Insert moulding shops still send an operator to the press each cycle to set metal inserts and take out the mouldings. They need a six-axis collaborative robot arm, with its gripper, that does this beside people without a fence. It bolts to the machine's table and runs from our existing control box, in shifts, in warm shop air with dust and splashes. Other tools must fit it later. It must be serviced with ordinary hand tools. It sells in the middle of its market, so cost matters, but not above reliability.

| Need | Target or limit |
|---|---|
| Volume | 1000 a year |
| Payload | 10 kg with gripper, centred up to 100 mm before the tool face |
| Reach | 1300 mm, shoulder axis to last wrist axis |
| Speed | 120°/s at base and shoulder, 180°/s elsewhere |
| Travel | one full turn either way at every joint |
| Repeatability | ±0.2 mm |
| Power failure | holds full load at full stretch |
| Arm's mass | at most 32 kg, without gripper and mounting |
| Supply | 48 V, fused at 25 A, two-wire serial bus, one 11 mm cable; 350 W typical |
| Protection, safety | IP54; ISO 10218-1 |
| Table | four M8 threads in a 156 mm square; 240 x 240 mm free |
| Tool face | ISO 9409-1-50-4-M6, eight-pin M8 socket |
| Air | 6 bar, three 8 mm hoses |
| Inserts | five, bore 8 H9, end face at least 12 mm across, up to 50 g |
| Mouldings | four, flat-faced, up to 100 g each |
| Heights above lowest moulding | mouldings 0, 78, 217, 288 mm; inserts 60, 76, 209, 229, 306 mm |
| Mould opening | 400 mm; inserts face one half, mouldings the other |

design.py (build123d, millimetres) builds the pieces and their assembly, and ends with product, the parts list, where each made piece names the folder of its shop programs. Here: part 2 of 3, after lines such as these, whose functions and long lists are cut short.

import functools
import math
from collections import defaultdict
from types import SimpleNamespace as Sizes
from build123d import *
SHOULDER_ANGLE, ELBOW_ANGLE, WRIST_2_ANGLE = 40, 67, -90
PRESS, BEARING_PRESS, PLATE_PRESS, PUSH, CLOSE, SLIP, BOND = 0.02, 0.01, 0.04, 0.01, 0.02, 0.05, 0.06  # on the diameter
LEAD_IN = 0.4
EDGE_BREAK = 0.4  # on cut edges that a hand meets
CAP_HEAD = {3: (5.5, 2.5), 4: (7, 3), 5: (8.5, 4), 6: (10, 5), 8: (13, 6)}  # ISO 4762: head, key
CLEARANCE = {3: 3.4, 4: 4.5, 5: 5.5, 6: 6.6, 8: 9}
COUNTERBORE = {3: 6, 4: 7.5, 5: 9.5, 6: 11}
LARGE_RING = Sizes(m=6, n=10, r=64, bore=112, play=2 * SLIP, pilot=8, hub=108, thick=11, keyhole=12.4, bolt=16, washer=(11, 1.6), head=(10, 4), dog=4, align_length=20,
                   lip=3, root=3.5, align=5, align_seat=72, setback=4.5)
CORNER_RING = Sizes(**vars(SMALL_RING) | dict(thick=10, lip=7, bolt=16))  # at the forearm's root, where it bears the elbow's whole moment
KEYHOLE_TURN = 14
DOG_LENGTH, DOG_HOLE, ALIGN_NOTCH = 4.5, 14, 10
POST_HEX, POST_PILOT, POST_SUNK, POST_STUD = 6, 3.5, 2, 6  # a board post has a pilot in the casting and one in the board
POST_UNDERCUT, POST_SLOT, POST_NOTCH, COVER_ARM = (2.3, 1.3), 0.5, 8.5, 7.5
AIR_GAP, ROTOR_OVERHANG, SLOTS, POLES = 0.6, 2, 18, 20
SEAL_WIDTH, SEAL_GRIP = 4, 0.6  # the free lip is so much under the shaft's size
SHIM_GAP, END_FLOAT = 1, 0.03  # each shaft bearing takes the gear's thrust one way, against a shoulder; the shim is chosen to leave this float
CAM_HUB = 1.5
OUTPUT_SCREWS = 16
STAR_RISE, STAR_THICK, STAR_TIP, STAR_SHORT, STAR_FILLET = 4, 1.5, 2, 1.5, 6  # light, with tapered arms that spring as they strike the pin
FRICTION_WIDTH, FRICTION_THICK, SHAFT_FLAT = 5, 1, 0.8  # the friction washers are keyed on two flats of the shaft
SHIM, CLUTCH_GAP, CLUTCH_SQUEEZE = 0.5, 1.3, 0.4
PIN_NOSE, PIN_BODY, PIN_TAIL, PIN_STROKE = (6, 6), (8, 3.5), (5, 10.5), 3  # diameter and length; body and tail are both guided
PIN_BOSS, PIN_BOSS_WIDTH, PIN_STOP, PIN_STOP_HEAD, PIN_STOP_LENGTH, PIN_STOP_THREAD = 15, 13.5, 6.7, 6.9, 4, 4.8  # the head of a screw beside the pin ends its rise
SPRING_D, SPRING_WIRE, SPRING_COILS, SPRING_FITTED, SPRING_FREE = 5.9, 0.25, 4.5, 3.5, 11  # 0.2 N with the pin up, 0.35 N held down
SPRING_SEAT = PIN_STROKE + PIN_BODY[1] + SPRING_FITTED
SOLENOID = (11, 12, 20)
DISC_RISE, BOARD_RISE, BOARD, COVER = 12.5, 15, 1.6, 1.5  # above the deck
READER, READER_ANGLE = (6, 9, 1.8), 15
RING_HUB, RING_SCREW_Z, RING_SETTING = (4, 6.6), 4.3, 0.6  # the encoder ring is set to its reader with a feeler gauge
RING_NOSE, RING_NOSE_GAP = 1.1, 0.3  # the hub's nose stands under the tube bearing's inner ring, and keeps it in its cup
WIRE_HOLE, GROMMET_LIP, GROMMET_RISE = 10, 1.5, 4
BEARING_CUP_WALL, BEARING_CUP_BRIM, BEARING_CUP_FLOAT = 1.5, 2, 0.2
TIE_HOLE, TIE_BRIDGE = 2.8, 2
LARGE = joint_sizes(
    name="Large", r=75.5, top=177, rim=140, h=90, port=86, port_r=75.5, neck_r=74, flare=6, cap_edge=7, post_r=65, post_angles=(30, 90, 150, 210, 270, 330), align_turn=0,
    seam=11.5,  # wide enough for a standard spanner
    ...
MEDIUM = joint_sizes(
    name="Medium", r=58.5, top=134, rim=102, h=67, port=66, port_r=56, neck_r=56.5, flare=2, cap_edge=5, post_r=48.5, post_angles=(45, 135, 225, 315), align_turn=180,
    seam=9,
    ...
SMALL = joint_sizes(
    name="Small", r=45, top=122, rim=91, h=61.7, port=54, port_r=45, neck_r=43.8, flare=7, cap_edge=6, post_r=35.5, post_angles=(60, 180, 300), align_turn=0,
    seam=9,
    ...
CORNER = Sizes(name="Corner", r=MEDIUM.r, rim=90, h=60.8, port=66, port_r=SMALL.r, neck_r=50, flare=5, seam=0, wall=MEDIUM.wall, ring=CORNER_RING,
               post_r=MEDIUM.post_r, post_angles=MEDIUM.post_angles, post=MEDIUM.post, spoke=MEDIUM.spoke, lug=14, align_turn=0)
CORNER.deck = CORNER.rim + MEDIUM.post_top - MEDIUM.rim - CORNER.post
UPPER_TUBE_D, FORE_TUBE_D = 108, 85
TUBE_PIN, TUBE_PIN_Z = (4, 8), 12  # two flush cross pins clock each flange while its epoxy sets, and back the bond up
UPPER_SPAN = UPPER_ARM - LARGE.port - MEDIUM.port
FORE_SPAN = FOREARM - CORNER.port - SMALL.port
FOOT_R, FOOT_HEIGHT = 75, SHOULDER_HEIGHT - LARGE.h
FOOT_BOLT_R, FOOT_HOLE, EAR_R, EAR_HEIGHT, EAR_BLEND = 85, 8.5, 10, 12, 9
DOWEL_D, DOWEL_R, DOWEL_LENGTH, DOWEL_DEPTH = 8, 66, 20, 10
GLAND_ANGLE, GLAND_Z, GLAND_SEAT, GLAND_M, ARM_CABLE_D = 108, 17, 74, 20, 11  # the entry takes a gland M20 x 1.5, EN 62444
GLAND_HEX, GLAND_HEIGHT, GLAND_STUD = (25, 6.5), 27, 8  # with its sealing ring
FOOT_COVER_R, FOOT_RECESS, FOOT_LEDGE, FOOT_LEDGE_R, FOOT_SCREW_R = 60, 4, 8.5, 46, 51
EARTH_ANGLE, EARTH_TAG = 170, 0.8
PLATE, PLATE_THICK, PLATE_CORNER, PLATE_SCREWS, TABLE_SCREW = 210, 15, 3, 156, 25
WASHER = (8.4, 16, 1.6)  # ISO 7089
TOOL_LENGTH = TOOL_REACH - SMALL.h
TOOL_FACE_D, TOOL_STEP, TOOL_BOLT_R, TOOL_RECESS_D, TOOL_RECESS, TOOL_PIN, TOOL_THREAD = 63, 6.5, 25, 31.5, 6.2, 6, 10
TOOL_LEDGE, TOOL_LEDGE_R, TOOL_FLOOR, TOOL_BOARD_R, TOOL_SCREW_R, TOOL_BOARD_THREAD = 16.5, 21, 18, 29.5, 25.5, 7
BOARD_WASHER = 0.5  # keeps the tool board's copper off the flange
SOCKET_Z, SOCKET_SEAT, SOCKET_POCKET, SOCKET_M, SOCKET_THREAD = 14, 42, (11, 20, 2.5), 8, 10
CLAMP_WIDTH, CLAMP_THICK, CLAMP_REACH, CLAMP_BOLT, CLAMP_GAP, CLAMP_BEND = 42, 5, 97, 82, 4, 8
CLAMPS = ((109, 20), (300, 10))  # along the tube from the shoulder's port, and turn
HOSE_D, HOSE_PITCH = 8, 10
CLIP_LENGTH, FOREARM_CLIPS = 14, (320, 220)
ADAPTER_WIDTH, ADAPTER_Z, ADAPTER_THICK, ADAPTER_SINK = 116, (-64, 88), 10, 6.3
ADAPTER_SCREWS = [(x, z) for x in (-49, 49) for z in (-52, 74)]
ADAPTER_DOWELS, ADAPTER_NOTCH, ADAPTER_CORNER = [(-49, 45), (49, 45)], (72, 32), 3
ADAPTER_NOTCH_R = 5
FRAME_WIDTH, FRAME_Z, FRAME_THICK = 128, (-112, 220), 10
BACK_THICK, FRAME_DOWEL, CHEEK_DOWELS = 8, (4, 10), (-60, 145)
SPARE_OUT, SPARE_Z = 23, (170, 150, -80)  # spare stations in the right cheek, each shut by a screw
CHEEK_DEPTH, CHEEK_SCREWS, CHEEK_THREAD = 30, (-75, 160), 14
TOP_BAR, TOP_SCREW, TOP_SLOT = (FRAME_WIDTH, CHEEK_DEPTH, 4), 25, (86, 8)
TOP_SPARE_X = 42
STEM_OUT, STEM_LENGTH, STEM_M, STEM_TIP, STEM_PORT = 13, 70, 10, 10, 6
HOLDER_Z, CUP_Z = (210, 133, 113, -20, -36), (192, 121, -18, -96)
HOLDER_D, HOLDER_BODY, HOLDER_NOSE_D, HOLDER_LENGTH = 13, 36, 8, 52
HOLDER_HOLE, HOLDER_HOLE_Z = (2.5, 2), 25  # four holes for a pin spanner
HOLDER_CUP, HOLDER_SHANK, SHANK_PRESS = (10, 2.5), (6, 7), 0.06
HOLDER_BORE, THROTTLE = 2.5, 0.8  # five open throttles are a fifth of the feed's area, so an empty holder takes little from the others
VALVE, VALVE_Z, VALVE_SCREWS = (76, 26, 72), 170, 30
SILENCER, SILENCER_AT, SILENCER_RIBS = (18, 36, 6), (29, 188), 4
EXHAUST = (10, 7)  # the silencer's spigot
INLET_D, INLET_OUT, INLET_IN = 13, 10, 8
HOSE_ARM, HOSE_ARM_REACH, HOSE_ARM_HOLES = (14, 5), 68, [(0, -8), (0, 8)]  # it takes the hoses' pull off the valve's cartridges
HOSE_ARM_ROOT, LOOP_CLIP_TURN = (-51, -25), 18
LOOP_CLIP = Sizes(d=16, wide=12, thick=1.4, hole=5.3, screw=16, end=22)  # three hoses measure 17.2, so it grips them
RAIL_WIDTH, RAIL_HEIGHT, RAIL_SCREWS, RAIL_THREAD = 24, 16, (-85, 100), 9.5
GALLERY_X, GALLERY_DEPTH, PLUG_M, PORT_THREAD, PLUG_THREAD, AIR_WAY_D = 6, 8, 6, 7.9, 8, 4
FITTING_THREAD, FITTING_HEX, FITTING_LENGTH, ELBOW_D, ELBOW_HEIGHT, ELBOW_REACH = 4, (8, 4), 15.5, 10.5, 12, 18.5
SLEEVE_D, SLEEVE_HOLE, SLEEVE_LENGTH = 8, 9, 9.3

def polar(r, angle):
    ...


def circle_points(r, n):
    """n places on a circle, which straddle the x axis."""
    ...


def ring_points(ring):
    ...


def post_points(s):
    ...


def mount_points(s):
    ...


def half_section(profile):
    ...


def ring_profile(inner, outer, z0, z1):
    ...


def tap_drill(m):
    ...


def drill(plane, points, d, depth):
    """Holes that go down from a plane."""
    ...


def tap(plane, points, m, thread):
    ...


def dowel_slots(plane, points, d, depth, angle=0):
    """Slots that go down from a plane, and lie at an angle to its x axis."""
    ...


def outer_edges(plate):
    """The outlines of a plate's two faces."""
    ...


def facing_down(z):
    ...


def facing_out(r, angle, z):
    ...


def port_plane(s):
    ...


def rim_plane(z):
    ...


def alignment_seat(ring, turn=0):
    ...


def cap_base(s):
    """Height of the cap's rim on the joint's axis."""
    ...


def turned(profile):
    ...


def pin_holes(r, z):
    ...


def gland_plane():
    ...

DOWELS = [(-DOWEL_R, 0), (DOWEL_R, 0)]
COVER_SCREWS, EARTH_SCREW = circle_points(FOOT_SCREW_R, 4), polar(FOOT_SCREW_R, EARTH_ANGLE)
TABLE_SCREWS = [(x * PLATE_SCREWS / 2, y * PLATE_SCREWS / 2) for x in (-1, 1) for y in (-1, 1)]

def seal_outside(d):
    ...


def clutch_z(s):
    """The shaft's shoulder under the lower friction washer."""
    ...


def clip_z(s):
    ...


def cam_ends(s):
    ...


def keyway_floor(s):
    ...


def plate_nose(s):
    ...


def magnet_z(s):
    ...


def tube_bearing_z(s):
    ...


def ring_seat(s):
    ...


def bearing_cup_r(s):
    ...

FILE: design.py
def make_friction_washer(s):
    r, play = s.shaft_end / 2, 0.1
    with BuildPart() as washer:
        revolve(half_section(ring_profile(0, r + FRICTION_WIDTH, 0, FRICTION_THICK)), Axis.Z)
        with BuildSketch():
            Circle(r + play)
            Rectangle(3 * r, 2 * (r - SHAFT_FLAT + play), mode=Mode.INTERSECT)
        extrude(amount=FRICTION_THICK, mode=Mode.SUBTRACT)
    return washer.part


def brake_pin_profile(stock=0):
    """Tail, body and nose; the shoulder that meets the stop screw is at 0."""
    tail, body, nose, end = PIN_TAIL[0] / 2 - SLIP + stock, (PIN_BODY[0] - SLIP) / 2 + stock, PIN_NOSE[0] / 2, -PIN_BODY[1] - PIN_TAIL[1]
    return [(0, end), (tail, end, LEAD_IN), (tail, -PIN_BODY[1]), (body, -PIN_BODY[1], 0.3), (body, 0), (nose, 0), (nose, PIN_NOSE[1], 0.3), (0, PIN_NOSE[1])]


def make_brake_pin():
    return turned(brake_pin_profile())


def make_brake_spring():
    return turned(ring_profile(SPRING_D / 2 - SPRING_WIRE, SPRING_D / 2, 0, SPRING_FITTED))


def board_post_ends():
    """Where the lower and the upper pilot end, and their studs begin."""
    return 0.2 - POST_SUNK, BOARD_RISE + BOARD - 0.2


def board_post_profile():
    pilot, corners, (low, high), neck, wide = (POST_PILOT - CLOSE) / 2, POST_HEX / math.sqrt(3) + 0.1, board_post_ends(), POST_UNDERCUT[0] / 2, POST_UNDERCUT[1]
    return [(0, low - POST_STUD), (1.5, low - POST_STUD, LEAD_IN), (1.5, low - wide), (neck, low - wide), (neck, low), (pilot, low, 0.25), (pilot, 0), (corners, 0),
            (corners, BOARD_RISE), (pilot, BOARD_RISE), (pilot, high, 0.25), (neck, high), (neck, high + wide), (1.5, high + wide), (1.5, high + POST_STUD, LEAD_IN), (0, high + POST_STUD)]


def make_board_post():
    with BuildPart() as post:
        revolve(half_section(board_post_profile()), Axis.Z)
        with BuildSketch():
            RegularPolygon(POST_HEX / 2, 6, major_radius=False)
        extrude(amount=2 * BOARD_RISE, both=True, mode=Mode.INTERSECT)
    return post.part


def board_plugs(s):
    """J1, J3: power and bus toward the port; J2, J4: the same toward the hollow shaft; J5: motor."""
    row = {ref: (s.board_flat - 11, y) for ref, y in zip(("J1", "J3", "J5"), s.plug_y)}
    return row | dict(zip(("J2", "J4"), s.shaft_plugs))


def tie_hole(s):
    """A cable tie through it holds the wires from the port against the board's flat."""
    return s.board_flat - TIE_BRIDGE - TIE_HOLE / 2, sum(s.plug_y[:2]) / 2


def reader_points(s):
    """The motor's reader under the board, the output's on top."""
    return polar(s.disc_r - 2.5, READER_ANGLE), (2 - s.magnet_r, 0)


def make_drive_board(s):
    with BuildPart() as board:
        with BuildSketch():
            Circle(s.board_r)
            split(bisect_by=Plane.YZ.offset(s.board_flat), keep=Keep.BOTTOM)  # the wires come up past this flat
            Circle(s.tube_d / 2 + 1.5, mode=Mode.SUBTRACT)
            for angle in s.post_angles:  # the cap's posts pass without touching
                SlotCenterPoint(polar(s.board_r, angle), polar(s.post_r, angle), POST_NOTCH, mode=Mode.SUBTRACT)
            for angle in s.mount_angles[:3]:  # three radial slots on the posts' pilots keep the board centred, warm or cold
                SlotCenterPoint(polar(s.mount_r, angle), polar(s.mount_r + POST_SLOT / 2, angle), POST_PILOT, mode=Mode.SUBTRACT)
            with Locations(mount_points(s)[3:]):
                Circle((POST_PILOT + POST_SLOT) / 2, mode=Mode.SUBTRACT)
            with Locations(polar(s.brake_r, s.brake_angle)):
                Circle(1.6, mode=Mode.SUBTRACT)
            with Locations(tie_hole(s)):
                Circle(TIE_HOLE / 2, mode=Mode.SUBTRACT)
        extrude(amount=BOARD)
    return board.part


def make_cover_plate(s):
    """Keeps the wires off the encoder, and carries the bearing cup."""
    flat = min(s.board_flat - 18.5, s.cover_r - 2)
    with BuildPart() as plate:
        with BuildSketch():
            Circle(s.cover_r)
            Rectangle(flat, 2 * mount_points(s)[0][1], align=(Align.MIN, Align.CENTER))
            split(bisect_by=Plane.YZ.offset(flat), keep=Keep.BOTTOM)
            for x, y in mount_points(s):  # toward the port the arms run beside the row of plugs
                SlotCenterPoint((x / 2, y if x > 0 else y / 2), (x, y), COVER_ARM)
            with Locations(mount_points(s)):
                Circle(CLEARANCE[3] / 2, mode=Mode.SUBTRACT)
            Circle(bearing_cup_r(s) + BEARING_CUP_FLOAT, mode=Mode.SUBTRACT)
        extrude(amount=COVER)
    return plate.part


# ---- Bought units inside a joint ----
def raceway(s):
    """Radius and height of the crossed rollers' circle, and half the diagonal of their square groove."""
    half = (s.fix_r - s.spline_r - 1) / 2
    return s.spline_r + 1, s.seat - s.brim - half - 2.5, half


def make_circular_spline(s):
    z, top, teeth = s.spline_z, s.spline_z + s.spline, s.gear_r + 0.3
    with BuildPart() as spline:
        revolve(half_section([(s.gear_r + 3, z, 0.3), (s.spline_r, z, 0.3), (s.spline_r, top), (teeth, top), (teeth, z + 2), (s.gear_r + 3, z + 2)]), Axis.Z)
        drill(facing_down(z), circle_points(s.out_r, OUTPUT_SCREWS), CLEARANCE[s.screw], s.spline)
    return spline.part


def make_inner_race(s):
    (r, z, half), z0, z1 = raceway(s), s.spline_z + s.spline, s.seat - s.brim - 0.5
    with BuildPart() as race:
        revolve(half_section([(s.gear_r + 2.5, z0), (r - 0.2, z0), (r - 0.2, z - half + 0.2), (r - half, z), (r - 0.2, z + half - 0.2), (r - 0.2, z1), (s.gear_r + 2.5, z1)]), Axis.Z)
        drill(facing_down(z0), circle_points(s.out_r, OUTPUT_SCREWS), s.screw, 2 * s.screw + 1.5)
    return race.part


def make_rollers(s):
    r, z, half = raceway(s)
    return turned([(r - half, z), (r, z - half), (r + half - 0.05, z), (r, z + half)])


def make_outer_race(s):
    (r, z, half), top, outer = raceway(s), s.seat - s.brim, s.race_r - s.race_play / 2
    with BuildPart() as race:
        revolve(half_section([(r + 0.2, s.race_z), (outer, s.race_z, 0.3), (outer, top), (r + 0.2, top), (r + 0.2, z + half - 0.2), (r + half, z), (r + 0.2, z - half + 0.2)]), Axis.Z)
        drill(facing_down(s.race_z), circle_points(s.fix_r, s.fix_n), CLEARANCE[s.screw], top - s.race_z)
    return race.part


def make_flexspline(s):
    wall, mouth, hat, outer = 0.7, s.spline_z + 2, s.seat - s.brim, s.race_r - s.race_play / 2
    with BuildPart() as spline:
        revolve(half_section([(s.gear_r - wall, mouth), (s.gear_r, mouth), (s.gear_r, hat), (outer, hat), (outer, s.seat, LEAD_IN), (s.plate_r - 3, s.seat),
                              (s.plate_r - 3, hat + wall), (s.gear_r - wall, hat + wall)]), Axis.Z)
        drill(facing_down(hat), circle_points(s.fix_r, s.fix_n), CLEARANCE[s.screw], s.brim)
    return spline.part


def make_wave_generator(s):
    (z0, end), bore, r = cam_ends(s), s.shaft_end / 2, s.gear_r - 0.8
    z1 = end - CAM_HUB
    with BuildPart() as cam:
        revolve(half_section([(bore, z0), (r, z0, 0.3), (r, z1, 0.3), (bore + 4, z1), (bore + 4, end), (bore, end, 0.2)]), Axis.Z)
        for z in (z0, z1 - 1):  # the ball track between the thin rings
            revolve(half_section(ring_profile(0.78 * r, 0.94 * r, z, z + 1)), Axis.Z, mode=Mode.SUBTRACT)
        with Locations((bore, 0, z0)):
            Box(s.key[0] + 0.3, s.key[0] + CLOSE, 2 * end, mode=Mode.SUBTRACT)  # keyway
    return cam.part


def make_stator(s):
    with BuildPart() as stack:
        with BuildSketch():
            Circle(s.stator_r)
            Circle(s.gap_r, mode=Mode.SUBTRACT)
            with PolarLocations(s.gap_r, SLOTS):
                Rectangle(2.4, 1.2, mode=Mode.SUBTRACT)
        extrude(amount=s.stack)
    return stack.part


def make_windings(s):
    inner, outer, top = s.gap_r + 1.3, s.stator_r - s.stator_rim, s.stack + s.end_turn
    with BuildPart() as windings:
        revolve(half_section([(inner, -s.end_turn, 1), (outer, -s.end_turn, 1), (outer, 0), (inner, 0)]), Axis.Z)
        revolve(half_section([(inner, s.stack), (outer, s.stack), (outer, top, 1), (inner, top, 1)]), Axis.Z)
    return windings.part


def make_rotor(s):
    outer, length = s.gap_r - AIR_GAP, s.stack + 2 * ROTOR_OVERHANG
    with BuildPart() as rotor:
        revolve(half_section([(s.rotor_bore / 2, 0, LEAD_IN), (outer, 0), (outer, length), (s.rotor_bore / 2, length)]), Axis.Z)
        with BuildSketch():
            with PolarLocations(outer, POLES):
                Rectangle(4, 0.5)  # between the magnets
        extrude(amount=length, mode=Mode.SUBTRACT)
    return rotor.part


def make_bearing_inner(size):
    r, width = size[0] / 2, size[2]
    return turned([(r, 0, 0.3), (r + 1.2, 0), (r + 1.2, width / 2 - 1), (r + 2.2, width / 2), (r + 1.2, width / 2 + 1), (r + 1.2, width), (r, width, 0.3)])


def make_bearing_outer(size):
    seal, r, width = size[0] / 2 + 1.25, size[1] / 2, size[2]
    return turned([(seal, 0.3), (r - 1.7, 0.3), (r - 1.7, 0), (r, 0, 0.3), (r, width, 0.3), (r - 1.7, width), (r - 1.7, width - 0.3), (seal, width - 0.3),
                   (seal, width / 2 + 0.97), (seal + 0.97, width / 2), (seal, width / 2 - 0.97)])


def make_seal(d):
    r, lip, outer = d / 2, (d - SEAL_GRIP) / 2, seal_outside(d) / 2
    return turned([(r + 0.5, 0), (outer, 0, 0.3), (outer, SEAL_WIDTH), (outer - 0.9, SEAL_WIDTH), (outer - 0.9, 1.1), (r + 1.3, 1.1), (r + 0.8, 3.3), (r, 3.3), (lip, 2.9), (r, 2.1)])


def wave_washer(inner, outer, high, waves, thick):
    rise = (high - thick) / 2
    rims = [Edge.make_spline([(*polar(r, a), rise * (1 + polar(1, waves * a)[0])) for a in range(0, 360, 6)], periodic=True) for r in (inner, outer)]
    with BuildPart() as washer:
        extrude(Face.make_surface_from_curves(*rims), amount=thick, dir=(0, 0, 1))
    return washer.part


def make_bearing_shim(s):
    return turned(ring_profile(s.bearing[1] / 2 - 1.5, s.bearing[1] / 2 - 0.1, 0, SHIM_GAP - END_FLOAT))


def make_clutch_spring(s):
    return wave_washer(s.shaft_end / 2 + 0.15, s.shaft_end / 2 + FRICTION_WIDTH, CLUTCH_GAP + CLUTCH_SQUEEZE, *s.clutch[:2])


def make_setting_shim(s):
    return turned(ring_profile(s.shaft_end / 2 + 0.05, s.shaft_end / 2 + FRICTION_WIDTH, 0, SHIM))


def make_circlip(s):
    r = s.clip[0] / 2
    with BuildPart() as clip:
        with BuildSketch():
            Circle(r + s.clip[2])
            with Locations((r + 2, 0)):
                RectangleRounded(5, 11, 1.5)
                Rectangle(8, 2, mode=Mode.SUBTRACT)
            Circle(r, mode=Mode.SUBTRACT)
            with Locations((r + 2.2, -3.2), (r + 2.2, 3.2)):
                Circle(1, mode=Mode.SUBTRACT)
        extrude(amount=s.clip[1])
    return clip.part


def make_encoder_disc(s):
    r = s.shaft_end / 2
    return turned([(r, -2.4, 0.3), (r + 3, -2.4), (r + 3, -0.5), (s.disc_r, -0.5), (s.disc_r, 0), (s.shaft_bore / 2, 0), (s.shaft_bore / 2, -0.5), (r, -0.5)])


def make_encoder_ring(s):
    r, (wall, high), nose = ring_seat(s), RING_HUB, tube_bearing_z(s) - RING_NOSE_GAP - magnet_z(s)
    with BuildPart() as ring:
        revolve(half_section([(r, 0, 0.25), (s.magnet_r, 0), (s.magnet_r, 2), (r + wall, 2), (r + wall, high), (r + RING_NOSE, high), (r + RING_NOSE, nose), (r, nose)]), Axis.Z)
        drill(Plane.YZ.offset(r + wall), [(0, RING_SCREW_Z)], 3, wall + 1)
    return ring.part


def make_grommet(bore):
    r, lip = WIRE_HOLE / 2, GROMMET_LIP
    return turned([(bore / 2, -lip, 0.5), (r + lip, -lip, 0.8), (r + lip, 0), (r, 0), (r, COVER), (r + lip, COVER), (r + lip, COVER + lip, 0.8), (bore / 2, COVER + lip, 0.5)])


def make_reader():
    with BuildPart() as reader:
        Box(*READER, align=(Align.CENTER, Align.CENTER, Align.MIN))
    return reader.part


def make_solenoid():
    x, y, z = SOLENOID
    with BuildPart() as solenoid:
        with Locations((0, 0, z / 2)):
            Box(x, y, z)
            Box(x, y - 2, z - 2, mode=Mode.SUBTRACT)
            Cylinder(4.6, z - 2)
        revolve(half_section([(0, 0), (1.1, 0), (1.1, 5), (2.05, 5), (2.05, 15 + PIN_STROKE), (1.1, 15 + PIN_STROKE), (1.1, z), (0, z)]), Axis.Z, mode=Mode.SUBTRACT)
    return solenoid.part


def make_solenoid_plunger():
    """Its upper end frees the brake by hand."""
    tip, top = PIN_NOSE[1] - PIN_STROKE - BOARD_RISE - BOARD, SOLENOID[2] + 2
    return turned([(0, tip), (1, tip), (1, 5), (2, 5), (2, 15), (1, 15), (1, top), (0, top)])


# ---- Standard parts ----
def key_socket(z, across, depth):
    with BuildSketch(Plane.XY.offset(z), mode=Mode.PRIVATE) as socket:
        RegularPolygon(across / 2, 6, major_radius=False)
    extrude(socket.sketch, amount=-depth, mode=Mode.SUBTRACT)


def make_cap_screw(m, length):
    head, key = CAP_HEAD[m]
    with BuildPart() as screw:
        revolve(half_section([(0, -length), (m / 2, -length, 0.12 * m), (m / 2, 0), (head / 2, 0), (head / 2, m, 0.1 * m), (0, m)]), Axis.Z)
        key_socket(m, key, 0.55 * m)
    return screw.part


def make_button_screw(length):
    with BuildPart() as screw:
        revolve(half_section([(0, -length), (1.5, -length, 0.35), (1.5, 0), (2.85, 0), (2.85, 0.3), (2.3, 1.1), (1.3, 1.65), (0, 1.65)]), Axis.Z)
        key_socket(1.65, 2, 1.1)
    return screw.part


def make_pin_stop_screw():
    flange = PIN_STOP_HEAD / 2
    with BuildPart() as screw:
        revolve(half_section([(0, -PIN_STOP_LENGTH), (1.5, -PIN_STOP_LENGTH, 0.35), (1.5, 0), (flange, 0), (flange, 0.6), (2.6, 0.6), (2.1, 1.2), (1.3, 1.65), (0, 1.65)]), Axis.Z)
        key_socket(1.65, 2, 1.1)
    return screw.part


def make_alignment_screw(ring):
    m, (head, key), tip = ring.align, CAP_HEAD[ring.align], -ring.align_length
    with BuildPart() as screw:
        revolve(half_section([(0, tip), (ring.dog / 2, tip, LEAD_IN), (ring.dog / 2, tip + DOG_LENGTH), (m / 2, tip + DOG_LENGTH, 0.3), (m / 2, 0),
                              (head / 2, 0), (head / 2, m, 0.1 * m), (0, m)]), Axis.Z)
        key_socket(m, key, 0.55 * m)
    return screw.part


def make_set_screw(m, length):
    with BuildPart() as screw:
        revolve(half_section([(0, -length), (m / 2, -length, 0.12 * m), (m / 2, 0), (0, 0)]), Axis.Z)
        key_socket(0, m / 2, 0.4 * length)
    return screw.part


def make_washer():
    return turned(ring_profile(WASHER[0] / 2, WASHER[1] / 2, 0, WASHER[2]))


def make_board_washer():
    return turned(ring_profile(1.6, 3.5, 0, BOARD_WASHER))


def make_joint_bolt(ring):
    (washer, thick), (across, high) = ring.washer, ring.head
    with BuildPart() as bolt:
        revolve(half_section([(0, thick - ring.bolt), (ring.m / 2, thick - ring.bolt, 0.5), (ring.m / 2, 0), (washer / 2, 0), (washer / 2, thick), (0, thick)]), Axis.Z)
        with BuildSketch(Plane.XY.offset(thick)):
            RegularPolygon(across / 2, 6, major_radius=False)
        extrude(amount=high)
    return bolt.part


def make_nut():
    with BuildPart() as nut:
        with BuildSketch():
            RegularPolygon(6.5, 6, major_radius=False)
            Circle(4, mode=Mode.SUBTRACT)
        extrude(amount=6.8)
        revolve(half_section([(4, 6.8), (6.1, 6.8), (5.2, 9.2), (4, 9.2)]), Axis.Z)  # locking collar
    return nut.part


def make_standoff(length):
    with BuildPart() as post:
        with BuildSketch():
            RegularPolygon(2.75, 6, major_radius=False)
        extrude(amount=length)
        Cylinder(1.5, 6, align=(Align.CENTER, Align.CENTER, Align.MAX))
        drill(Plane.XY.offset(length), [(0, 0)], 3, 7)
    return post.part


def make_cover_spacer(length):
    with BuildPart() as spacer:
        with BuildSketch():
            RegularPolygon(2.75, 6, major_radius=False)
            Circle(1.5, mode=Mode.SUBTRACT)
        extrude(amount=length)
    return spacer.part


def make_dowel(d, length):
    return turned([(0, 0), (d / 2, 0, 0.6), (d / 2, length, 0.6), (0, length)])


def make_gland():
    r, (across, high) = ARM_CABLE_D / 2, GLAND_HEX
    with BuildPart() as gland:
        with BuildSketch():
            RegularPolygon(across / 2, 6, major_radius=False)
            Circle(r, mode=Mode.SUBTRACT)
        extrude(amount=high)
        revolve(half_section([(r, -GLAND_STUD), (GLAND_M / 2, -GLAND_STUD, 0.6), (GLAND_M / 2, high + 1), (across / 2, high + 1, 0.6),
                              (across / 2, GLAND_HEIGHT, 3), (r, GLAND_HEIGHT)]), Axis.Z)
    return gland.part


def make_tool_socket():
    """M8 socket with eight contacts, IEC 61076-2-104."""
    with BuildPart() as socket:
        revolve(half_section([(0, -6), (SOCKET_M / 2, -6, 0.4), (SOCKET_M / 2, 0), (5, 0), (5, 3), (4.2, 3), (4.2, 9), (3.2, 9), (3.2, 7), (0, 7)]), Axis.Z)
        drill(Plane.XY.offset(7), [(0, 0), *circle_points(2, 7)], 0.7, 3)
    return socket.part


# ---- Gripper ----
CHEEK_X = (FRAME_WIDTH - FRAME_THICK) / 2
FRAME_FRONT = ADAPTER_THICK + BACK_THICK
STEM_Y = FRAME_FRONT + STEM_OUT
RAIL_Z = (FRAME_Z[0] + 1, FRAME_Z[1] - 1)
STEMS = [(-1, z) for z in HOLDER_Z] + [(1, z) for z in CUP_Z]
CHEEK_HOLES = [(x, z) for x in (-CHEEK_X, CHEEK_X) for z in CHEEK_SCREWS]
CHEEK_SLOTS, CHEEK_PINS = ([(x, z) for x in (-CHEEK_X, CHEEK_X)] for z in CHEEK_DOWELS)
TOP_HOLES = [(x, TOP_SCREW - CHEEK_DEPTH / 2) for x in (-CHEEK_X, CHEEK_X)]
VALVE_HOLES = [(x, VALVE_Z - 5) for x in (-VALVE_SCREWS, VALVE_SCREWS)]
RAIL_HOLES = [(0, z) for z in RAIL_SCREWS]
AIR_WAYS = [(-GALLERY_X, VALVE_Z - 10), (GALLERY_X, VALVE_Z + 6)]  # one vacuum circuit for each side
HOSE_ARM_SCREWS = [(HOSE_ARM_ROOT[0] + x, HOSE_ARM_ROOT[1] + z) for x, z in HOSE_ARM_HOLES]
VALVE_INLETS = [(-4, 188), (-17, 155), (17, 155)]


def plate_outline(width, z):
    return Pos(0, sum(z) / 2) * Face.make_rect(width, z[1] - z[0])


def adapter_outline():
    with BuildSketch() as outline:
        add(plate_outline(ADAPTER_WIDTH, ADAPTER_Z))
        fillet(outline.vertices(), ADAPTER_CORNER)
        with Locations((0, ADAPTER_Z[1])):
            RectangleRounded(ADAPTER_NOTCH[0], 2 * ADAPTER_NOTCH[1], ADAPTER_NOTCH_R, mode=Mode.SUBTRACT)
    return outline.sketch


def make_adapter():
    outline = adapter_outline()
    with BuildPart() as adapter:
        extrude(outline, amount=-ADAPTER_THICK)
        chamfer(outer_edges(adapter), EDGE_BREAK)
        drill(Plane.XY, ADAPTER_DOWELS, FRAME_DOWEL[0] - PRESS, ADAPTER_THICK)
        drill(Plane.XY, [(0, 0)], TOOL_RECESS_D, ADAPTER_THICK)
        drill(Plane.XY, [(0, TOOL_BOLT_R)], TOOL_PIN - PRESS, ADAPTER_THICK)
        drill(Plane.XY, ADAPTER_SCREWS, CLEARANCE[5], ADAPTER_THICK)
        drill(Plane.XY, HOSE_ARM_SCREWS, 4, ADAPTER_THICK)
        drill(Plane.XY, circle_points(TOOL_BOLT_R, 4), CLEARANCE[6], ADAPTER_THICK)
        drill(facing_down(-ADAPTER_THICK), circle_points(TOOL_BOLT_R, 4), COUNTERBORE[6], ADAPTER_SINK)
    return adapter.part


def make_hose_arm():
    (wide, thick), tip = HOSE_ARM, (-HOSE_ARM_REACH, 0)
    with BuildPart() as arm:
        with BuildSketch():
            SlotCenterPoint(((-HOSE_ARM_REACH - wide / 2) / 2, 0), tip, wide)
            SlotCenterPoint((0, 0), HOSE_ARM_HOLES[0], wide)
        extrude(amount=thick)
        drill(Plane.XY.offset(thick), HOSE_ARM_HOLES, CLEARANCE[4], thick)
        drill(Plane.XY.offset(thick), [tip], 5, thick)
    return arm.part


def make_loop_clip():
    c = LOOP_CLIP
    r, top = c.d / 2 + c.thick, 2 * c.thick
    with BuildPart() as clip:
        with BuildSketch(Plane.XZ):
            Rectangle(c.end, top, align=(Align.MIN, Align.MIN))  # both legs, screwed together
            with Locations((0, r)):
                Circle(r)
                Circle(c.d / 2, mode=Mode.SUBTRACT)
        extrude(amount=c.wide / 2, both=True)
        fillet(clip.edges().filter_by(Axis.Z).group_by(Axis.X)[-1], 0.4 * c.wide)
        drill(Plane.XY.offset(top), [(c.screw, 0)], c.hole, top)
    return clip.part


def centring_ring_profile():
    r, length = (TOOL_RECESS_D - SLIP) / 2, TOOL_RECESS + ADAPTER_THICK - 0.2
    return [(r - 4, 0, LEAD_IN), (r, 0, 0.6), (r, length), (r - 4, length)]


def make_centring_ring():
    return turned(centring_ring_profile())


def make_back_plate():
    with BuildPart() as plate:
        extrude(plate_outline(FRAME_WIDTH, FRAME_Z), amount=-BACK_THICK)
        chamfer(outer_edges(plate), EDGE_BREAK)
        for holes, d in ((ADAPTER_SCREWS, 5), (VALVE_HOLES, 4), (CHEEK_HOLES + RAIL_HOLES, CLEARANCE[4]), (AIR_WAYS, SLEEVE_HOLE), (ADAPTER_DOWELS[:1] + CHEEK_PINS, FRAME_DOWEL[0] + CLOSE)):
            drill(Plane.XY, holes, d, BACK_THICK)
        dowel_slots(Plane.XY, ADAPTER_DOWELS[1:], FRAME_DOWEL[0] + SLIP, BACK_THICK)
        dowel_slots(Plane.XY, CHEEK_SLOTS, FRAME_DOWEL[0] + SLIP, BACK_THICK, 90)
    return plate.part


def cheek(stems, spares=()):
    side, edge = Plane.XY.offset(FRAME_THICK / 2), Plane((0, 0, 0), (0, 1, 0), (-1, 0, 0))
    with BuildPart() as plate:
        extrude(Pos(CHEEK_DEPTH / 2, 0) * plate_outline(CHEEK_DEPTH, FRAME_Z), amount=FRAME_THICK / 2, both=True)
        drill(side, [(STEM_OUT, z) for z in stems], STEM_M, FRAME_THICK)
        for z in spares:
            drill(side, [(SPARE_OUT, z)], 6, FRAME_THICK)
        tap(edge, [(z, 0) for z in CHEEK_SCREWS], 4, CHEEK_THREAD)
        drill(edge, [(z, 0) for z in CHEEK_DOWELS], FRAME_DOWEL[0] - PRESS, FRAME_DOWEL[1] / 2 + 1)
        tap(Plane((0, FRAME_Z[1], 0), (1, 0, 0), (0, 1, 0)), [(TOP_SCREW, 0)], 4, CHEEK_THREAD)
    return plate.part


def make_left_cheek():
    return cheek(HOLDER_Z)


def make_right_cheek():
    return cheek(CUP_Z, SPARE_Z)


def make_top_bar():
    with BuildPart() as bar:
        with BuildSketch():
            Rectangle(*TOP_BAR[:2])
            SlotOverall(*TOP_SLOT, mode=Mode.SUBTRACT)
            with Locations(*TOP_HOLES, (TOP_SPARE_X, TOP_HOLES[0][1])):
                Circle(CLEARANCE[4] / 2, mode=Mode.SUBTRACT)
        extrude(amount=TOP_BAR[2])
    return bar.part


def holder_holes():
    return [facing_out(HOLDER_D / 2, angle, HOLDER_HOLE_Z) for angle in range(0, 360, 90)]

def insert_holder_profile():
    bore, seat, cup, floor = tap_drill(5) / 2, HOLDER_SHANK[0] / 2, HOLDER_CUP[0] / 2, HOLDER_BODY - HOLDER_CUP[1]
    return [(bore, 0), (HOLDER_D / 2, 0, 0.6), (HOLDER_D / 2, HOLDER_BODY, 0.3), (cup, HOLDER_BODY), (cup, floor), (seat, floor, 0.3),
            (seat, floor - HOLDER_SHANK[1] - 0.5), (bore, floor - HOLDER_SHANK[1] - 0.5)]


def make_insert_holder():
    with BuildPart() as holder:
        revolve(half_section(insert_holder_profile()), Axis.Z)
        drill(facing_down(0), [(0, 0)], 5, STEM_TIP + 2)
        for hole in holder_holes():
            drill(hole, [(0, 0)], *HOLDER_HOLE)
    return holder.part


def holder_pin_profile():
    shank, nose, floor = (HOLDER_SHANK[0] + SHANK_PRESS) / 2, (HOLDER_NOSE_D - SLIP) / 2, HOLDER_BODY - HOLDER_CUP[1]
    return [(0, floor - HOLDER_SHANK[1]), (shank, floor - HOLDER_SHANK[1], LEAD_IN), (shank, floor), (nose, floor), (nose, HOLDER_LENGTH, 0.6), (0, HOLDER_LENGTH)]


def throttle_hole():
    return facing_out(HOLDER_NOSE_D / 2, 0, HOLDER_BODY - HOLDER_CUP[1] / 2)


def make_holder_pin():
    with BuildPart() as pin:
        revolve(half_section(holder_pin_profile()), Axis.Z)
        drill(facing_down(holder_pin_profile()[0][1]), [(0, 0)], HOLDER_BORE, HOLDER_SHANK[1] + HOLDER_CUP[1])
        drill(throttle_hole(), [(0, 0)], THROTTLE, HOLDER_NOSE_D / 2)
    return pin.part


def make_stem():
    port = STEM_PORT - FRAME_THICK
    return turned([(1.25, port), (2.5, port), (2.5, -FRAME_THICK), (STEM_M / 2, -FRAME_THICK), (STEM_M / 2, 0), (7, 0), (7, 24, 0.6), (4, 24), (4, STEM_LENGTH), (2.5, STEM_LENGTH),
                   (2.5, STEM_LENGTH + STEM_TIP, 0.4), (1.25, STEM_LENGTH + STEM_TIP)])


def make_suction_cup():
    return turned([(2.5, 0), (6, 0), (6, 12), (12, 15), (8, 18), (15, 23), (13.5, 23), (6, 18), (9, 15), (2.5, 12)])


def make_valve_block():
    with BuildPart() as block:
        with Locations((0, VALVE_Z, VALVE[1] / 2)):
            Box(VALVE[0], VALVE[2], VALVE[1])
        drill(Plane.XY.offset(VALVE[1]), VALVE_HOLES, CLEARANCE[4], VALVE[1])
        drill(Plane.XY.offset(VALVE[1]), VALVE_INLETS, INLET_D - 2, INLET_IN)
        drill(Plane.XY.offset(VALVE[1]), [SILENCER_AT], *EXHAUST)
        drill(Plane.XY.offset(8), AIR_WAYS, AIR_WAY_D, 8)
    return block.part


def make_silencer():
    wide, long, high = SILENCER
    with BuildPart() as silencer:
        Box(wide, long, high, align=(Align.CENTER, Align.CENTER, Align.MIN))
        with Locations((0, 0, high)):
            with GridLocations(0, long / SILENCER_RIBS, 1, SILENCER_RIBS - 1):
                Box(wide, 1, 3, mode=Mode.SUBTRACT)
        revolve(half_section(ring_profile(EXHAUST[0] / 2 - 2, EXHAUST[0] / 2, 1 - EXHAUST[1], 0)), Axis.Z)
    return silencer.part


def make_valve_inlet():
    bore, r = HOSE_D / 2, INLET_D / 2
    return turned([(bore, -INLET_IN), (r - 1, -INLET_IN, LEAD_IN), (r - 1, 0), (r, 0), (r, INLET_OUT, 0.8), (bore, INLET_OUT)])


def gallery_ends():
    return [Plane((x, z, -GALLERY_DEPTH), z_dir=(0, side, 0)) for x, _ in AIR_WAYS for z, side in zip(RAIL_Z, (-1, 1))]


def port_height(z):
    """Level with its stem, but clear of the gallery's plug."""
    return min(z, RAIL_Z[1] - 2 * PLUG_THREAD)


def rail_ports():
    return [Plane((side * GALLERY_X, port_height(z), -RAIL_HEIGHT), z_dir=(0, 0, -1)) for side, z in STEMS]


def rail_threads():
    return [(mouth, PLUG_M, PLUG_THREAD) for mouth in gallery_ends()] + [(mouth, 5, PORT_THREAD) for mouth in rail_ports()]


def make_vacuum_rail():
    """An extrusion with a gallery for each side of the gripper."""
    with BuildPart() as rail:
        extrude(plate_outline(RAIL_WIDTH, RAIL_Z), amount=-RAIL_HEIGHT)
        drill(Plane.XZ.offset(-RAIL_Z[0]), [(x, -GALLERY_DEPTH) for x, _ in AIR_WAYS], tap_drill(PLUG_M), RAIL_Z[1] - RAIL_Z[0])
        for mouth, m, depth in rail_threads():
            tap(mouth, [(0, 0)], m, depth)
        tap(Plane.XY, RAIL_HOLES, 4, RAIL_THREAD)
        drill(Plane.XY, AIR_WAYS, AIR_WAY_D, GALLERY_DEPTH)
    return rail.part


def fitting_stud(r, top):
    """M5 stud, hexagon and round body of a push-in fitting."""
    across, high = FITTING_HEX
    with BuildPart() as stud:
        with BuildSketch():
            RegularPolygon(across / 2, 6, major_radius=False)
        extrude(amount=high)
        revolve(half_section([(0, -FITTING_THREAD), (2.5, -FITTING_THREAD, 0.4), (2.5, high), (r, high), (r, top, 0.6), (0, top)]), Axis.Z)
    return stud.part


def make_hose_fitting():
    stud = fitting_stud(FITTING_HEX[0] / 2 - 0.1, FITTING_LENGTH)
    with BuildPart() as fitting:
        add(stud)
        drill(facing_down(-FITTING_THREAD), [(0, 0)], 2.5, FITTING_THREAD + FITTING_LENGTH)
    return fitting.part


def make_hose_elbow():
    stud, mouth = fitting_stud(ELBOW_D / 2, ELBOW_HEIGHT + ELBOW_D / 2), facing_out(ELBOW_REACH, 0, ELBOW_HEIGHT)
    with BuildPart() as elbow:
        add(stud)
        with BuildSketch(mouth):
            Circle(ELBOW_D / 2 - 0.75)
        extrude(amount=-ELBOW_REACH)
        drill(facing_down(-FITTING_THREAD), [(0, 0)], 2.8, FITTING_THREAD + ELBOW_HEIGHT + 1.5)
        drill(mouth, [(0, 0)], 2.5, ELBOW_REACH)
    return elbow.part


def make_sealing_sleeve():
    """Passes the back plate, and is squeezed between valve block and rail."""
    return turned(ring_profile(AIR_WAY_D / 2, SLEEVE_D / 2, 0, SLEEVE_LENGTH))


# ---- Where the joints and links stand ----
FLIP = Rot(180, 0, 0)
port_of = lambda s: port_plane(s).location
FOOT_AT = Pos(0, 0, TABLE_SCREW - WASHER[2])
OUTPUT_1 = JOINT_1 = FOOT_AT * Pos(0, 0, FOOT_HEIGHT)
OUTPUT_2 = JOINT_1 * port_of(LARGE)
JOINT_2 = OUTPUT_2 * Rot(0, 0, -SHOULDER_ANGLE)
UPPER_START = JOINT_2 * port_of(LARGE)
UPPER_END = UPPER_START * Pos(0, 0, UPPER_SPAN) * FLIP
JOINT_3 = UPPER_END * port_of(MEDIUM).inverse()
OUTPUT_3 = JOINT_3 * Rot(0, 0, 180 - ELBOW_ANGLE)
CORNER_AT = OUTPUT_3 * FLIP
FORE_START = CORNER_AT * port_of(CORNER)
FORE_END = FORE_START * Pos(0, 0, FORE_SPAN) * FLIP
JOINT_4 = FORE_END * port_of(SMALL).inverse()
OUTPUT_4 = JOINT_4 * Rot(0, 0, -SHOULDER_ANGLE - ELBOW_ANGLE)
JOINT_5 = OUTPUT_4 * port_of(SMALL).inverse()
OUTPUT_5 = JOINT_5 * Rot(0, 0, WRIST_2_ANGLE)
JOINT_6 = OUTPUT_5 * port_of(SMALL).inverse()
OUTPUT_6 = JOINT_6 * Rot(0, 0, 180)
TOOL_AT = OUTPUT_6 * FLIP
GRIPPER_AT = TOOL_AT * Plane((0, 0, TOOL_LENGTH), (0, 1, 0), (1, 0, 0)).location
HOSE_ARM_AT = GRIPPER_AT * Plane.XZ.location * Pos(*HOSE_ARM_ROOT)
LOOP_CLIP_AT = HOSE_ARM_AT * Pos(-HOSE_ARM_REACH, 0, HOSE_ARM[1]) * Rot(0, 0, LOOP_CLIP_TURN) * Pos(-LOOP_CLIP.screw, 0, 0)
HOSE_CLIPS = [*(("forearm", FORE_START * Pos(0, 0, z) * Rot(0, 0, 90), FORE_TUBE_D / 2) for z in FOREARM_CLIPS),
              *(("upper arm", UPPER_START * Pos(0, 0, z), UPPER_TUBE_D / 2 + CLAMP_THICK) for z, _ in CLAMPS[::-1])]

# ---- Copies: their places, bodies, joins and order of assembly ----
PLACES, BODIES, JOINS = defaultdict(list), defaultdict(list), []
UP, DOWN = (0, 0, 1), (0, 0, -1)


def point(frame, x=0, y=0, z=0):
    return [round(v, 4) for v in (frame * Pos(x, y, z)).position]


def way(frame, x, y, z):
    return [round(v, 6) for v in (frame * Pos(x, y, z)).position - frame.position]


def put(piece, place, body):
    PLACES[piece].append(place)
    BODIES[body].append(name := f"{piece}-{len(PLACES[piece])}")
    return name


def put_each(piece, frame, points, z, body, turn=Location()):
    return [put(piece, frame * Pos(x, y, z) * turn, body) for x, y in points]


def step(copies, frame=None, side=UP, travel=40):
    """Copies, or a "@group", that come from one side of a frame."""
    return {"put": [copies] if isinstance(copies, str) else copies} | ({"from": way(frame, *side), "travel": travel} if frame else {})


def group(name, steps, frame, side=UP, travel=40):
    return [{"group": name, "steps": steps}, step("@" + name, frame, side, travel)]


def bayonet(name, steps, seam, side):
    """A link whose keyholes pass over the started bolts, or the other way round, and which is then twisted home."""
    built, fitted = group(name, steps, seam, side, 30)
    return [built, fitted | {"turn": {"at": point(seam), "axis": way(seam, *side), "angle": -KEYHOLE_TURN}}]


def bolt_name(ring):
    return "Corner bolt" if ring is CORNER_RING else f"Joint bolt M{ring.m}"


def start_bolts(ring, face, body):
    """They stand two turns out until the link is on and aligned. Then an open spanner tightens them through the seam."""
    return step(put_each(bolt_name(ring), face, ring_points(ring), ring.lip, body), face)


def align(ring, face, body, turn=0):
    seat = face * alignment_seat(ring, turn).location
    return step(put(f"Alignment screw M{ring.align}", seat, body), seat, UP, 25)


def fit_joint(name, s, frame, output, case, driven):
    """One servo joint: its housing belongs to the body case, its output flange to the body driven."""
    rotor_body, pin_body, deep = f"{name} rotor", f"{name} brake", s.top + 20
    fix = lambda piece, z=0, body=case, turn=Location(): put(f"{s.name} {piece}", frame * Pos(0, 0, z) * turn, body)
    spin = lambda piece, z=0, turn=Location(): fix(piece, z, rotor_body, turn)
    out = lambda piece, z=0: put(f"{s.name} {piece}", output * Pos(0, 0, z), driven)
    front, back = (lambda copies: step(copies, frame, DOWN, deep)), (lambda copies: step(copies, frame, UP, deep))
    brake, pin_z = frame * Rot(0, 0, s.brake_angle) * Pos(s.brake_r, 0, 0), s.deck - PIN_STROKE
    j = Sizes(name=name, s=s, frame=frame, case=case, driven=driven, rotor_body=rotor_body, pin_body=pin_body, brake=brake, pin_z=pin_z)

    j.housing, j.stator, j.windings = fix("housing"), fix("stator", s.stack_z), fix("windings", s.stack_z)
    shaft, j.rotor, j.cam = spin("motor shaft"), spin("rotor", s.stack_z - ROTOR_OVERHANG), spin("wave generator")
    bearings = [[spin("bearing inner ring", z), fix("bearing outer ring", z)] for z in (s.seat + s.plate - s.bearing[2], s.cup_top)]
    plate, motor_seal = fix("bearing plate"), fix("motor seal", plate_nose(s) + SEAL_WIDTH, turn=FLIP)
    j.flexspline, flange, tube, output_seal = fix("flexspline"), out("output flange"), out("wire tube"), out("output seal", s.spline_z + 1.5 - SEAL_WIDTH)
    j.spline = out("circular spline")
    j.pin, j.spring = put("Brake pin", brake * Pos(0, 0, pin_z), pin_body), put("Brake spring", brake * Pos(0, 0, s.deck - SPRING_SEAT), case)
    j.stop = put("Pin stop screw", brake * Pos(-PIN_STOP, 0, s.deck), case)
    j.solenoid, j.plunger = put("Solenoid", brake * Pos(0, 0, s.board_top), case), put("Solenoid plunger", brake * Pos(0, 0, s.board_top), f"{name} solenoid")
    washers = [spin("friction washer", z) for z in (clutch_z(s), s.deck + STAR_RISE + STAR_THICK)]
    j.washer, j.star, clip = washers[1], fix("brake star", s.deck + STAR_RISE, f"{name} star", Rot(0, 0, s.brake_angle + 180 / s.star_arms)), spin("circlip", clip_z(s))
    disc, magnet = spin("encoder disc", s.deck + DISC_RISE), out("encoder ring", magnet_z(s))
    j.board, j.cover = fix("drive board", s.board_top - BOARD), fix("cover plate", s.cover_z)
    cup, j.grommet = fix("bearing cup", s.cover_z), put(f"{'Tool' if driven == 'tool' else s.name} grommet", frame * Pos(0, 0, s.cover_z + GROMMET_RISE), case)
    tube_bearing = [out("tube bearing inner ring", tube_bearing_z(s)), fix("tube bearing outer ring", tube_bearing_z(s))]
    key, sleeve, flat_ring = put(f"Key {s.key[0]}", frame * keyway_floor(s).location, rotor_body), fix("slide ring"), fix("flat ring", s.seam, turn=FLIP)
    motor_reader = put("Motor encoder reader", frame * Pos(*reader_points(s)[0], s.board_top - BOARD) * Rot(0, 0, READER_ANGLE) * FLIP, case)
    output_reader = put("Output encoder reader", frame * Pos(*reader_points(s)[1], s.board_top), case)
    on_mounts = lambda piece, z: back(put_each(piece, frame, mount_points(s), z, case))

    # Stator, rotor, wire tube and bearing cup are set in epoxy, the encoder disc in a weak retaining compound that a puller breaks.
    # The reducer's faces get liquid gasket, and every screw in metal a medium thread locker. Star and friction washers are degreased.
    JOINS.extend([[j.stator, j.housing, "glue"], [j.rotor, shaft, "glue"], [j.cam, shaft, "press"], *([inner, shaft, "press"] for inner, _ in bearings),
                  [motor_seal, plate, "press"], [output_seal, flange, "press"], [tube, flange, "glue"], [disc, shaft, "glue"], [plate, j.housing, "press"], [clip, shaft, "snap"],
                  [cup, j.cover, "glue"], [tube_bearing[1], cup, "press"], [j.grommet, cup, "snap"], [flat_ring, sleeve, "press"],
                  *([unit, j.board, "solder"] for unit in (j.solenoid, motor_reader, output_reader))])
    j.steps = [
        step(j.housing), front([j.stator, j.windings]), front(fix("bearing shim", s.cup_top + s.bearing[2] + END_FLOAT)),
        *group(f"{name} shaft", [step(shaft), back(j.rotor), front(bearings[0]), back(bearings[1])], frame, DOWN, deep),
        *group(f"{name} bearing plate", [step(plate), front(motor_seal)], frame, DOWN, deep),
        step(key) | {"path": [way(frame, s.key[0], 0, 0), way(frame, 0, 0, -deep)]},
        front([j.flexspline, fix("outer race"), out("rollers"), out("inner race"), j.spline, j.cam]),
        front(put_each(f"Screw M{s.screw}x{s.fix_length}", frame, circle_points(s.fix_r, s.fix_n), s.race_z, case, FLIP)),
        *group(f"{name} seam rings", [step(sleeve), back(flat_ring)], frame, DOWN),
        *group(f"{name} output", [step(flange), back(output_seal), back(tube)], frame, DOWN, deep),
        front(put_each(f"Screw M{s.screw}x{s.out_length}", output, circle_points(s.out_r, OUTPUT_SCREWS), s.out_seat, driven, FLIP)),
        *map(back, (j.spring, j.pin, j.stop, washers[0], j.star, washers[1], spin("clutch spring", clip_z(s) - SHIM - CLUTCH_GAP - CLUTCH_SQUEEZE / 2),
                    spin("setting shim", clip_z(s) - SHIM), clip, disc)),
        on_mounts("Board post", s.deck),
        *group(f"{name} board", [step(j.board), front(motor_reader), back(output_reader), back([j.solenoid, j.plunger])], frame, UP, deep),
        back(magnet), step(put("Encoder set screw", output * Pos(ring_seat(s) + RING_HUB[0] - BOND / 2, 0, RING_SCREW_Z + magnet_z(s)) * Rot(0, 90, 0), driven), output, (1, 0, 0), 6),
        on_mounts(f"Standoff {s.cover_rise}", s.board_top), back(j.cover), on_mounts("Cover screw", s.cover_z + COVER),
        *group(f"{name} bearing cup", [step(cup), front(tube_bearing)], frame, UP, deep), back(j.grommet),
        back(put_each(f"Standoff {s.post}", frame, post_points(s), s.deck, case))]
    return j


def fit_cap(s, frame, body, rim):
    """Gasket, cap and screws on a housing whose rim stands at that height."""
    seat = frame * Pos(0, 0, rim - s.rim)
    return [step(put(f"{s.name} gasket", frame * rim_plane(rim).location, body), frame, UP, 90), step(put(f"{s.name} cap", seat * Pos(0, 0, cap_base(s)), body), frame, UP, 90),
            step(put_each("Cap screw", seat, post_points(s), s.post_top + s.cap_wall, body), frame)]


def fit_foot():
    plate, foot = put("Mounting plate", FOOT_AT * Pos(0, 0, -PLATE_THICK), "foot"), put("Foot", FOOT_AT, "foot")
    dowels, gland = put_each("Foot dowel", FOOT_AT, DOWELS, DOWEL_DEPTH - 2 - DOWEL_LENGTH, "foot"), FOOT_AT * gland_plane().location
    cover = put("Foot cover", FOOT_AT * Pos(0, 0, FOOT_RECESS - COVER), "foot")
    JOINS.extend([dowel, plate, "press"] for dowel in dowels)
    return [step(plate), *(step(put_each(piece, FOOT_AT, TABLE_SCREWS, z, "foot"), FOOT_AT) for piece, z in (("Washer", 0), ("Table screw", WASHER[2]))), step(dowels, FOOT_AT),
            *group("foot", [step(foot), step(cover, FOOT_AT, DOWN), step(put_each("Cover screw", FOOT_AT, COVER_SCREWS, FOOT_RECESS - COVER, "foot", FLIP), FOOT_AT, DOWN),
                            step(put("Cable gland", gland, "foot"), gland), step(put_each("Screw M4x5", FOOT_AT, [EARTH_SCREW], FOOT_LEDGE + EARTH_TAG, "foot"), FOOT_AT)], FOOT_AT),
            step(put_each("Foot screw", FOOT_AT, circle_points(FOOT_BOLT_R, 4), EAR_HEIGHT, "foot"), FOOT_AT, UP, 60), start_bolts(LARGE_RING, OUTPUT_1, "foot")]


def fit_tube(body, tube, d, *ends):
    """A tube with a flange bonded and pinned into each end, and the bands that will cover their seams."""
    tube = put(tube, ends[0][0] * Pos(0, 0, ends[0][2]), body)
    steps = [step(tube)]
    for frame, name, collar, rim in ends:
        flange, band = put(f"{name} flange", frame, body), put("Forearm band" if rim else f"{name} band", frame * Pos(0, 0, rim), body)
        JOINS.extend([[flange, tube, "glue"], [band, flange, "press"]])  # the band is stretched on, and rolled back for the spanner
        steps += group(f"{flange} with band", [step(flange), step(band, frame)], frame, DOWN)
        for hole in pin_holes(d / 2 - 0.1, collar + TUBE_PIN_Z):
            JOINS.append([pin := put("Tube pin", frame * hole.location * FLIP, body), flange, "press"])
            steps.append(step(pin, frame * hole.location, UP, 15))
    return steps


def fit_clamp(z, turn):
    frame, ears = UPPER_START * Pos(0, 0, z) * Rot(0, 0, turn), [(-CLAMP_BOLT, 0), (CLAMP_BOLT, 0)]
    halves, face = [put("Clamp half", frame * Rot(0, 0, a), "upper arm") for a in (0, 180)], CLAMP_GAP / 2 + CLAMP_THICK
    near, far = frame * Rot(-90, 0, 0), frame * Rot(90, 0, 0)
    return [step(halves[0], near, UP, 70), step(halves[1], far, UP, 70), step(put_each("Clamp screw", near, ears, face, "upper arm"), near),
            step(put_each("Washer", far, ears, face, "upper arm"), far), step(put_each("Clamp nut", far, ears, face + WASHER[2], "upper arm"), far)]


def fit_hose_clips():
    for (body, frame, _), seat in zip(HOSE_CLIPS, ("Forearm tube-1", "Forearm tube-1", "Clamp half-3", "Clamp half-1")):
        JOINS.append([clip := put(f"{body.capitalize()} hose clip", frame, body), seat, "glue"])
        yield step(clip, frame, (0, 1, 0))
        if body == "forearm":
            JOINS.append([strap := put("Hose strap", frame, body), seat, "tie"])
            yield step(strap) | {"in_place": "tied"}


def fit_cheek(name, side, heights, tip, spares=()):
    """A cheek with its dowels and stems; each stem has an elbow inside the frame, which looks forward."""
    frame, outward = GRIPPER_AT * Pos(side * CHEEK_X, FRAME_FRONT, 0) * Plane.YZ.location, Plane((0, 0, 0), (0, 1, 0), (side, 0, 0)).location
    outside = lambda y, z: GRIPPER_AT * Pos(side * FRAME_WIDTH / 2, y, z) * outward
    stems, plate = [outside(STEM_Y, z) for z in heights], put(name, frame, "tool")
    dowels = [put("Frame dowel", frame * Pos(-FRAME_DOWEL[1] / 2, z) * Rot(0, 90, 0), "tool") for z in CHEEK_DOWELS]
    on_stems = lambda piece, z, turn=Location(): [put(piece, at * Pos(0, 0, z) * turn, "tool") for at in stems]
    JOINS.extend([dowel, plate, "press"] for dowel in dowels)
    steps = [step(plate), step(dowels, frame, (-1, 0, 0)), step(on_stems("Stem", 0), stems[0]), step(on_stems("Hose elbow", -FRAME_THICK, FLIP), stems[0], DOWN)]
    if tip == "Insert holder":
        for holder, pin in zip(on_stems(tip, STEM_LENGTH), on_stems("Holder pin", STEM_LENGTH)):
            JOINS.append([pin, holder, "press"])
            steps += group(f"{holder} with pin", [step(holder), step(pin, stems[0])], stems[0])
    else:
        steps.append(step(on_stems(tip, STEM_LENGTH), stems[0]))
    steps += [step(put("Blanking screw", outside(FRAME_FRONT + SPARE_OUT, z), "tool"), stems[0]) for z in spares]
    return group(name.lower(), steps, frame, (1, 0, 0))


def fit_gripper():
    flat = lambda y: GRIPPER_AT * Plane.XZ.offset(-y).location  # z looks back at the robot
    top, back = GRIPPER_AT * Pos(0, FRAME_FRONT + TOP_BAR[1] / 2, FRAME_Z[1]), flat(ADAPTER_THICK)
    rail, valves = flat(FRAME_FRONT), put("Valve block", back, "tool")
    fittings = put_each("Valve inlet", back, VALVE_INLETS, VALVE[1], "tool") + put_each("Silencer", back, [SILENCER_AT], VALVE[1], "tool")
    screwed_in = lambda piece, planes: [step(put(piece, rail * at.location, "tool"), rail * at.location) for at in planes]
    frame = [step(put("Back plate", back, "tool")),
             *group("rail", [step(put("Vacuum rail", rail, "tool")), *screwed_in("Rail plug", gallery_ends()), *screwed_in("Hose fitting", rail_ports())], back, DOWN),
             step(put_each("Screw M4x16", back, RAIL_HOLES, 0, "tool"), back),
             step(put_each("Sealing sleeve", back, AIR_WAYS, -(BACK_THICK + SLEEVE_LENGTH) / 2, "tool"), back),
             *fit_cheek("Left cheek", -1, HOLDER_Z, "Insert holder"), *fit_cheek("Right cheek", 1, CUP_Z, "Suction cup", SPARE_Z),
             step(put_each("Screw M4x20", back, CHEEK_HOLES, 0, "tool"), back), step(put("Top bar", top, "tool"), top),
             step(put_each("Screw M4x16", top, TOP_HOLES, TOP_BAR[2], "tool"), top),
             step(valves, back), step(fittings, back), step(put_each("Screw M4x35", back, VALVE_HOLES, VALVE[1], "tool"), back)]
    adapter, dowel = put("Adapter", flat(0), "tool"), put("Tool dowel", flat(0) * Pos(0, TOOL_BOLT_R, -7), "tool")
    dowels = put_each("Frame dowel", back, ADAPTER_DOWELS, -FRAME_DOWEL[1] / 2, "tool")
    JOINS.extend([*([pin, adapter, "press"] for pin in (dowel, *dowels)), *([fitting, valves, "press"] for fitting in fittings)])
    return [step(put("Centring ring", flat(-TOOL_RECESS) * FLIP, "tool"), TOOL_AT), *group("adapter", [step(adapter), step(dowel, back), step(dowels, back, DOWN)], TOOL_AT),
            step(put_each("Screw M6x12", flat(0), circle_points(TOOL_BOLT_R, 4), ADAPTER_SINK - ADAPTER_THICK, "tool", FLIP), TOOL_AT),
            *group("gripper", frame, TOOL_AT), step(put_each("Screw M5x20", flat(0), ADAPTER_SCREWS, 0, "tool"), back),
            step(put("Hose arm", HOSE_ARM_AT, "tool"), back, (-1, 0, 0)), step(put_each("Screw M4x12", HOSE_ARM_AT, HOSE_ARM_HOLES, HOSE_ARM[1], "tool"), back),
            step(put("Loop clip", LOOP_CLIP_AT, "tool"), back), step(put("Screw M5x8", LOOP_CLIP_AT * Pos(LOOP_CLIP.screw, 0, 2 * LOOP_CLIP.thick), "tool"), back)]


ORDER = fit_foot()
BASE = fit_joint("base", LARGE, JOINT_1, OUTPUT_1, "turret", "foot")
SHOULDER = fit_joint("shoulder", LARGE, JOINT_2, OUTPUT_2, "upper arm", "turret")
ELBOW = fit_joint("elbow", MEDIUM, JOINT_3, OUTPUT_3, "upper arm", "forearm")
WRIST_1 = fit_joint("wrist 1", SMALL, JOINT_4, OUTPUT_4, "forearm", "inner wrist")
WRIST_2 = fit_joint("wrist 2", SMALL, JOINT_5, OUTPUT_5, "inner wrist", "outer wrist")
WRIST_3 = fit_joint("wrist 3", SMALL, JOINT_6, OUTPUT_6, "outer wrist", "tool")
AXES = [BASE, SHOULDER, ELBOW, WRIST_1, WRIST_2, WRIST_3]
with_bolts = lambda j: [*j.steps, start_bolts(j.s.ring, j.frame * port_of(j.s), j.case)]
TOOL_BOARD_AT = TOOL_AT * Pos(0, 0, TOOL_LEDGE - BOARD_WASHER) * FLIP
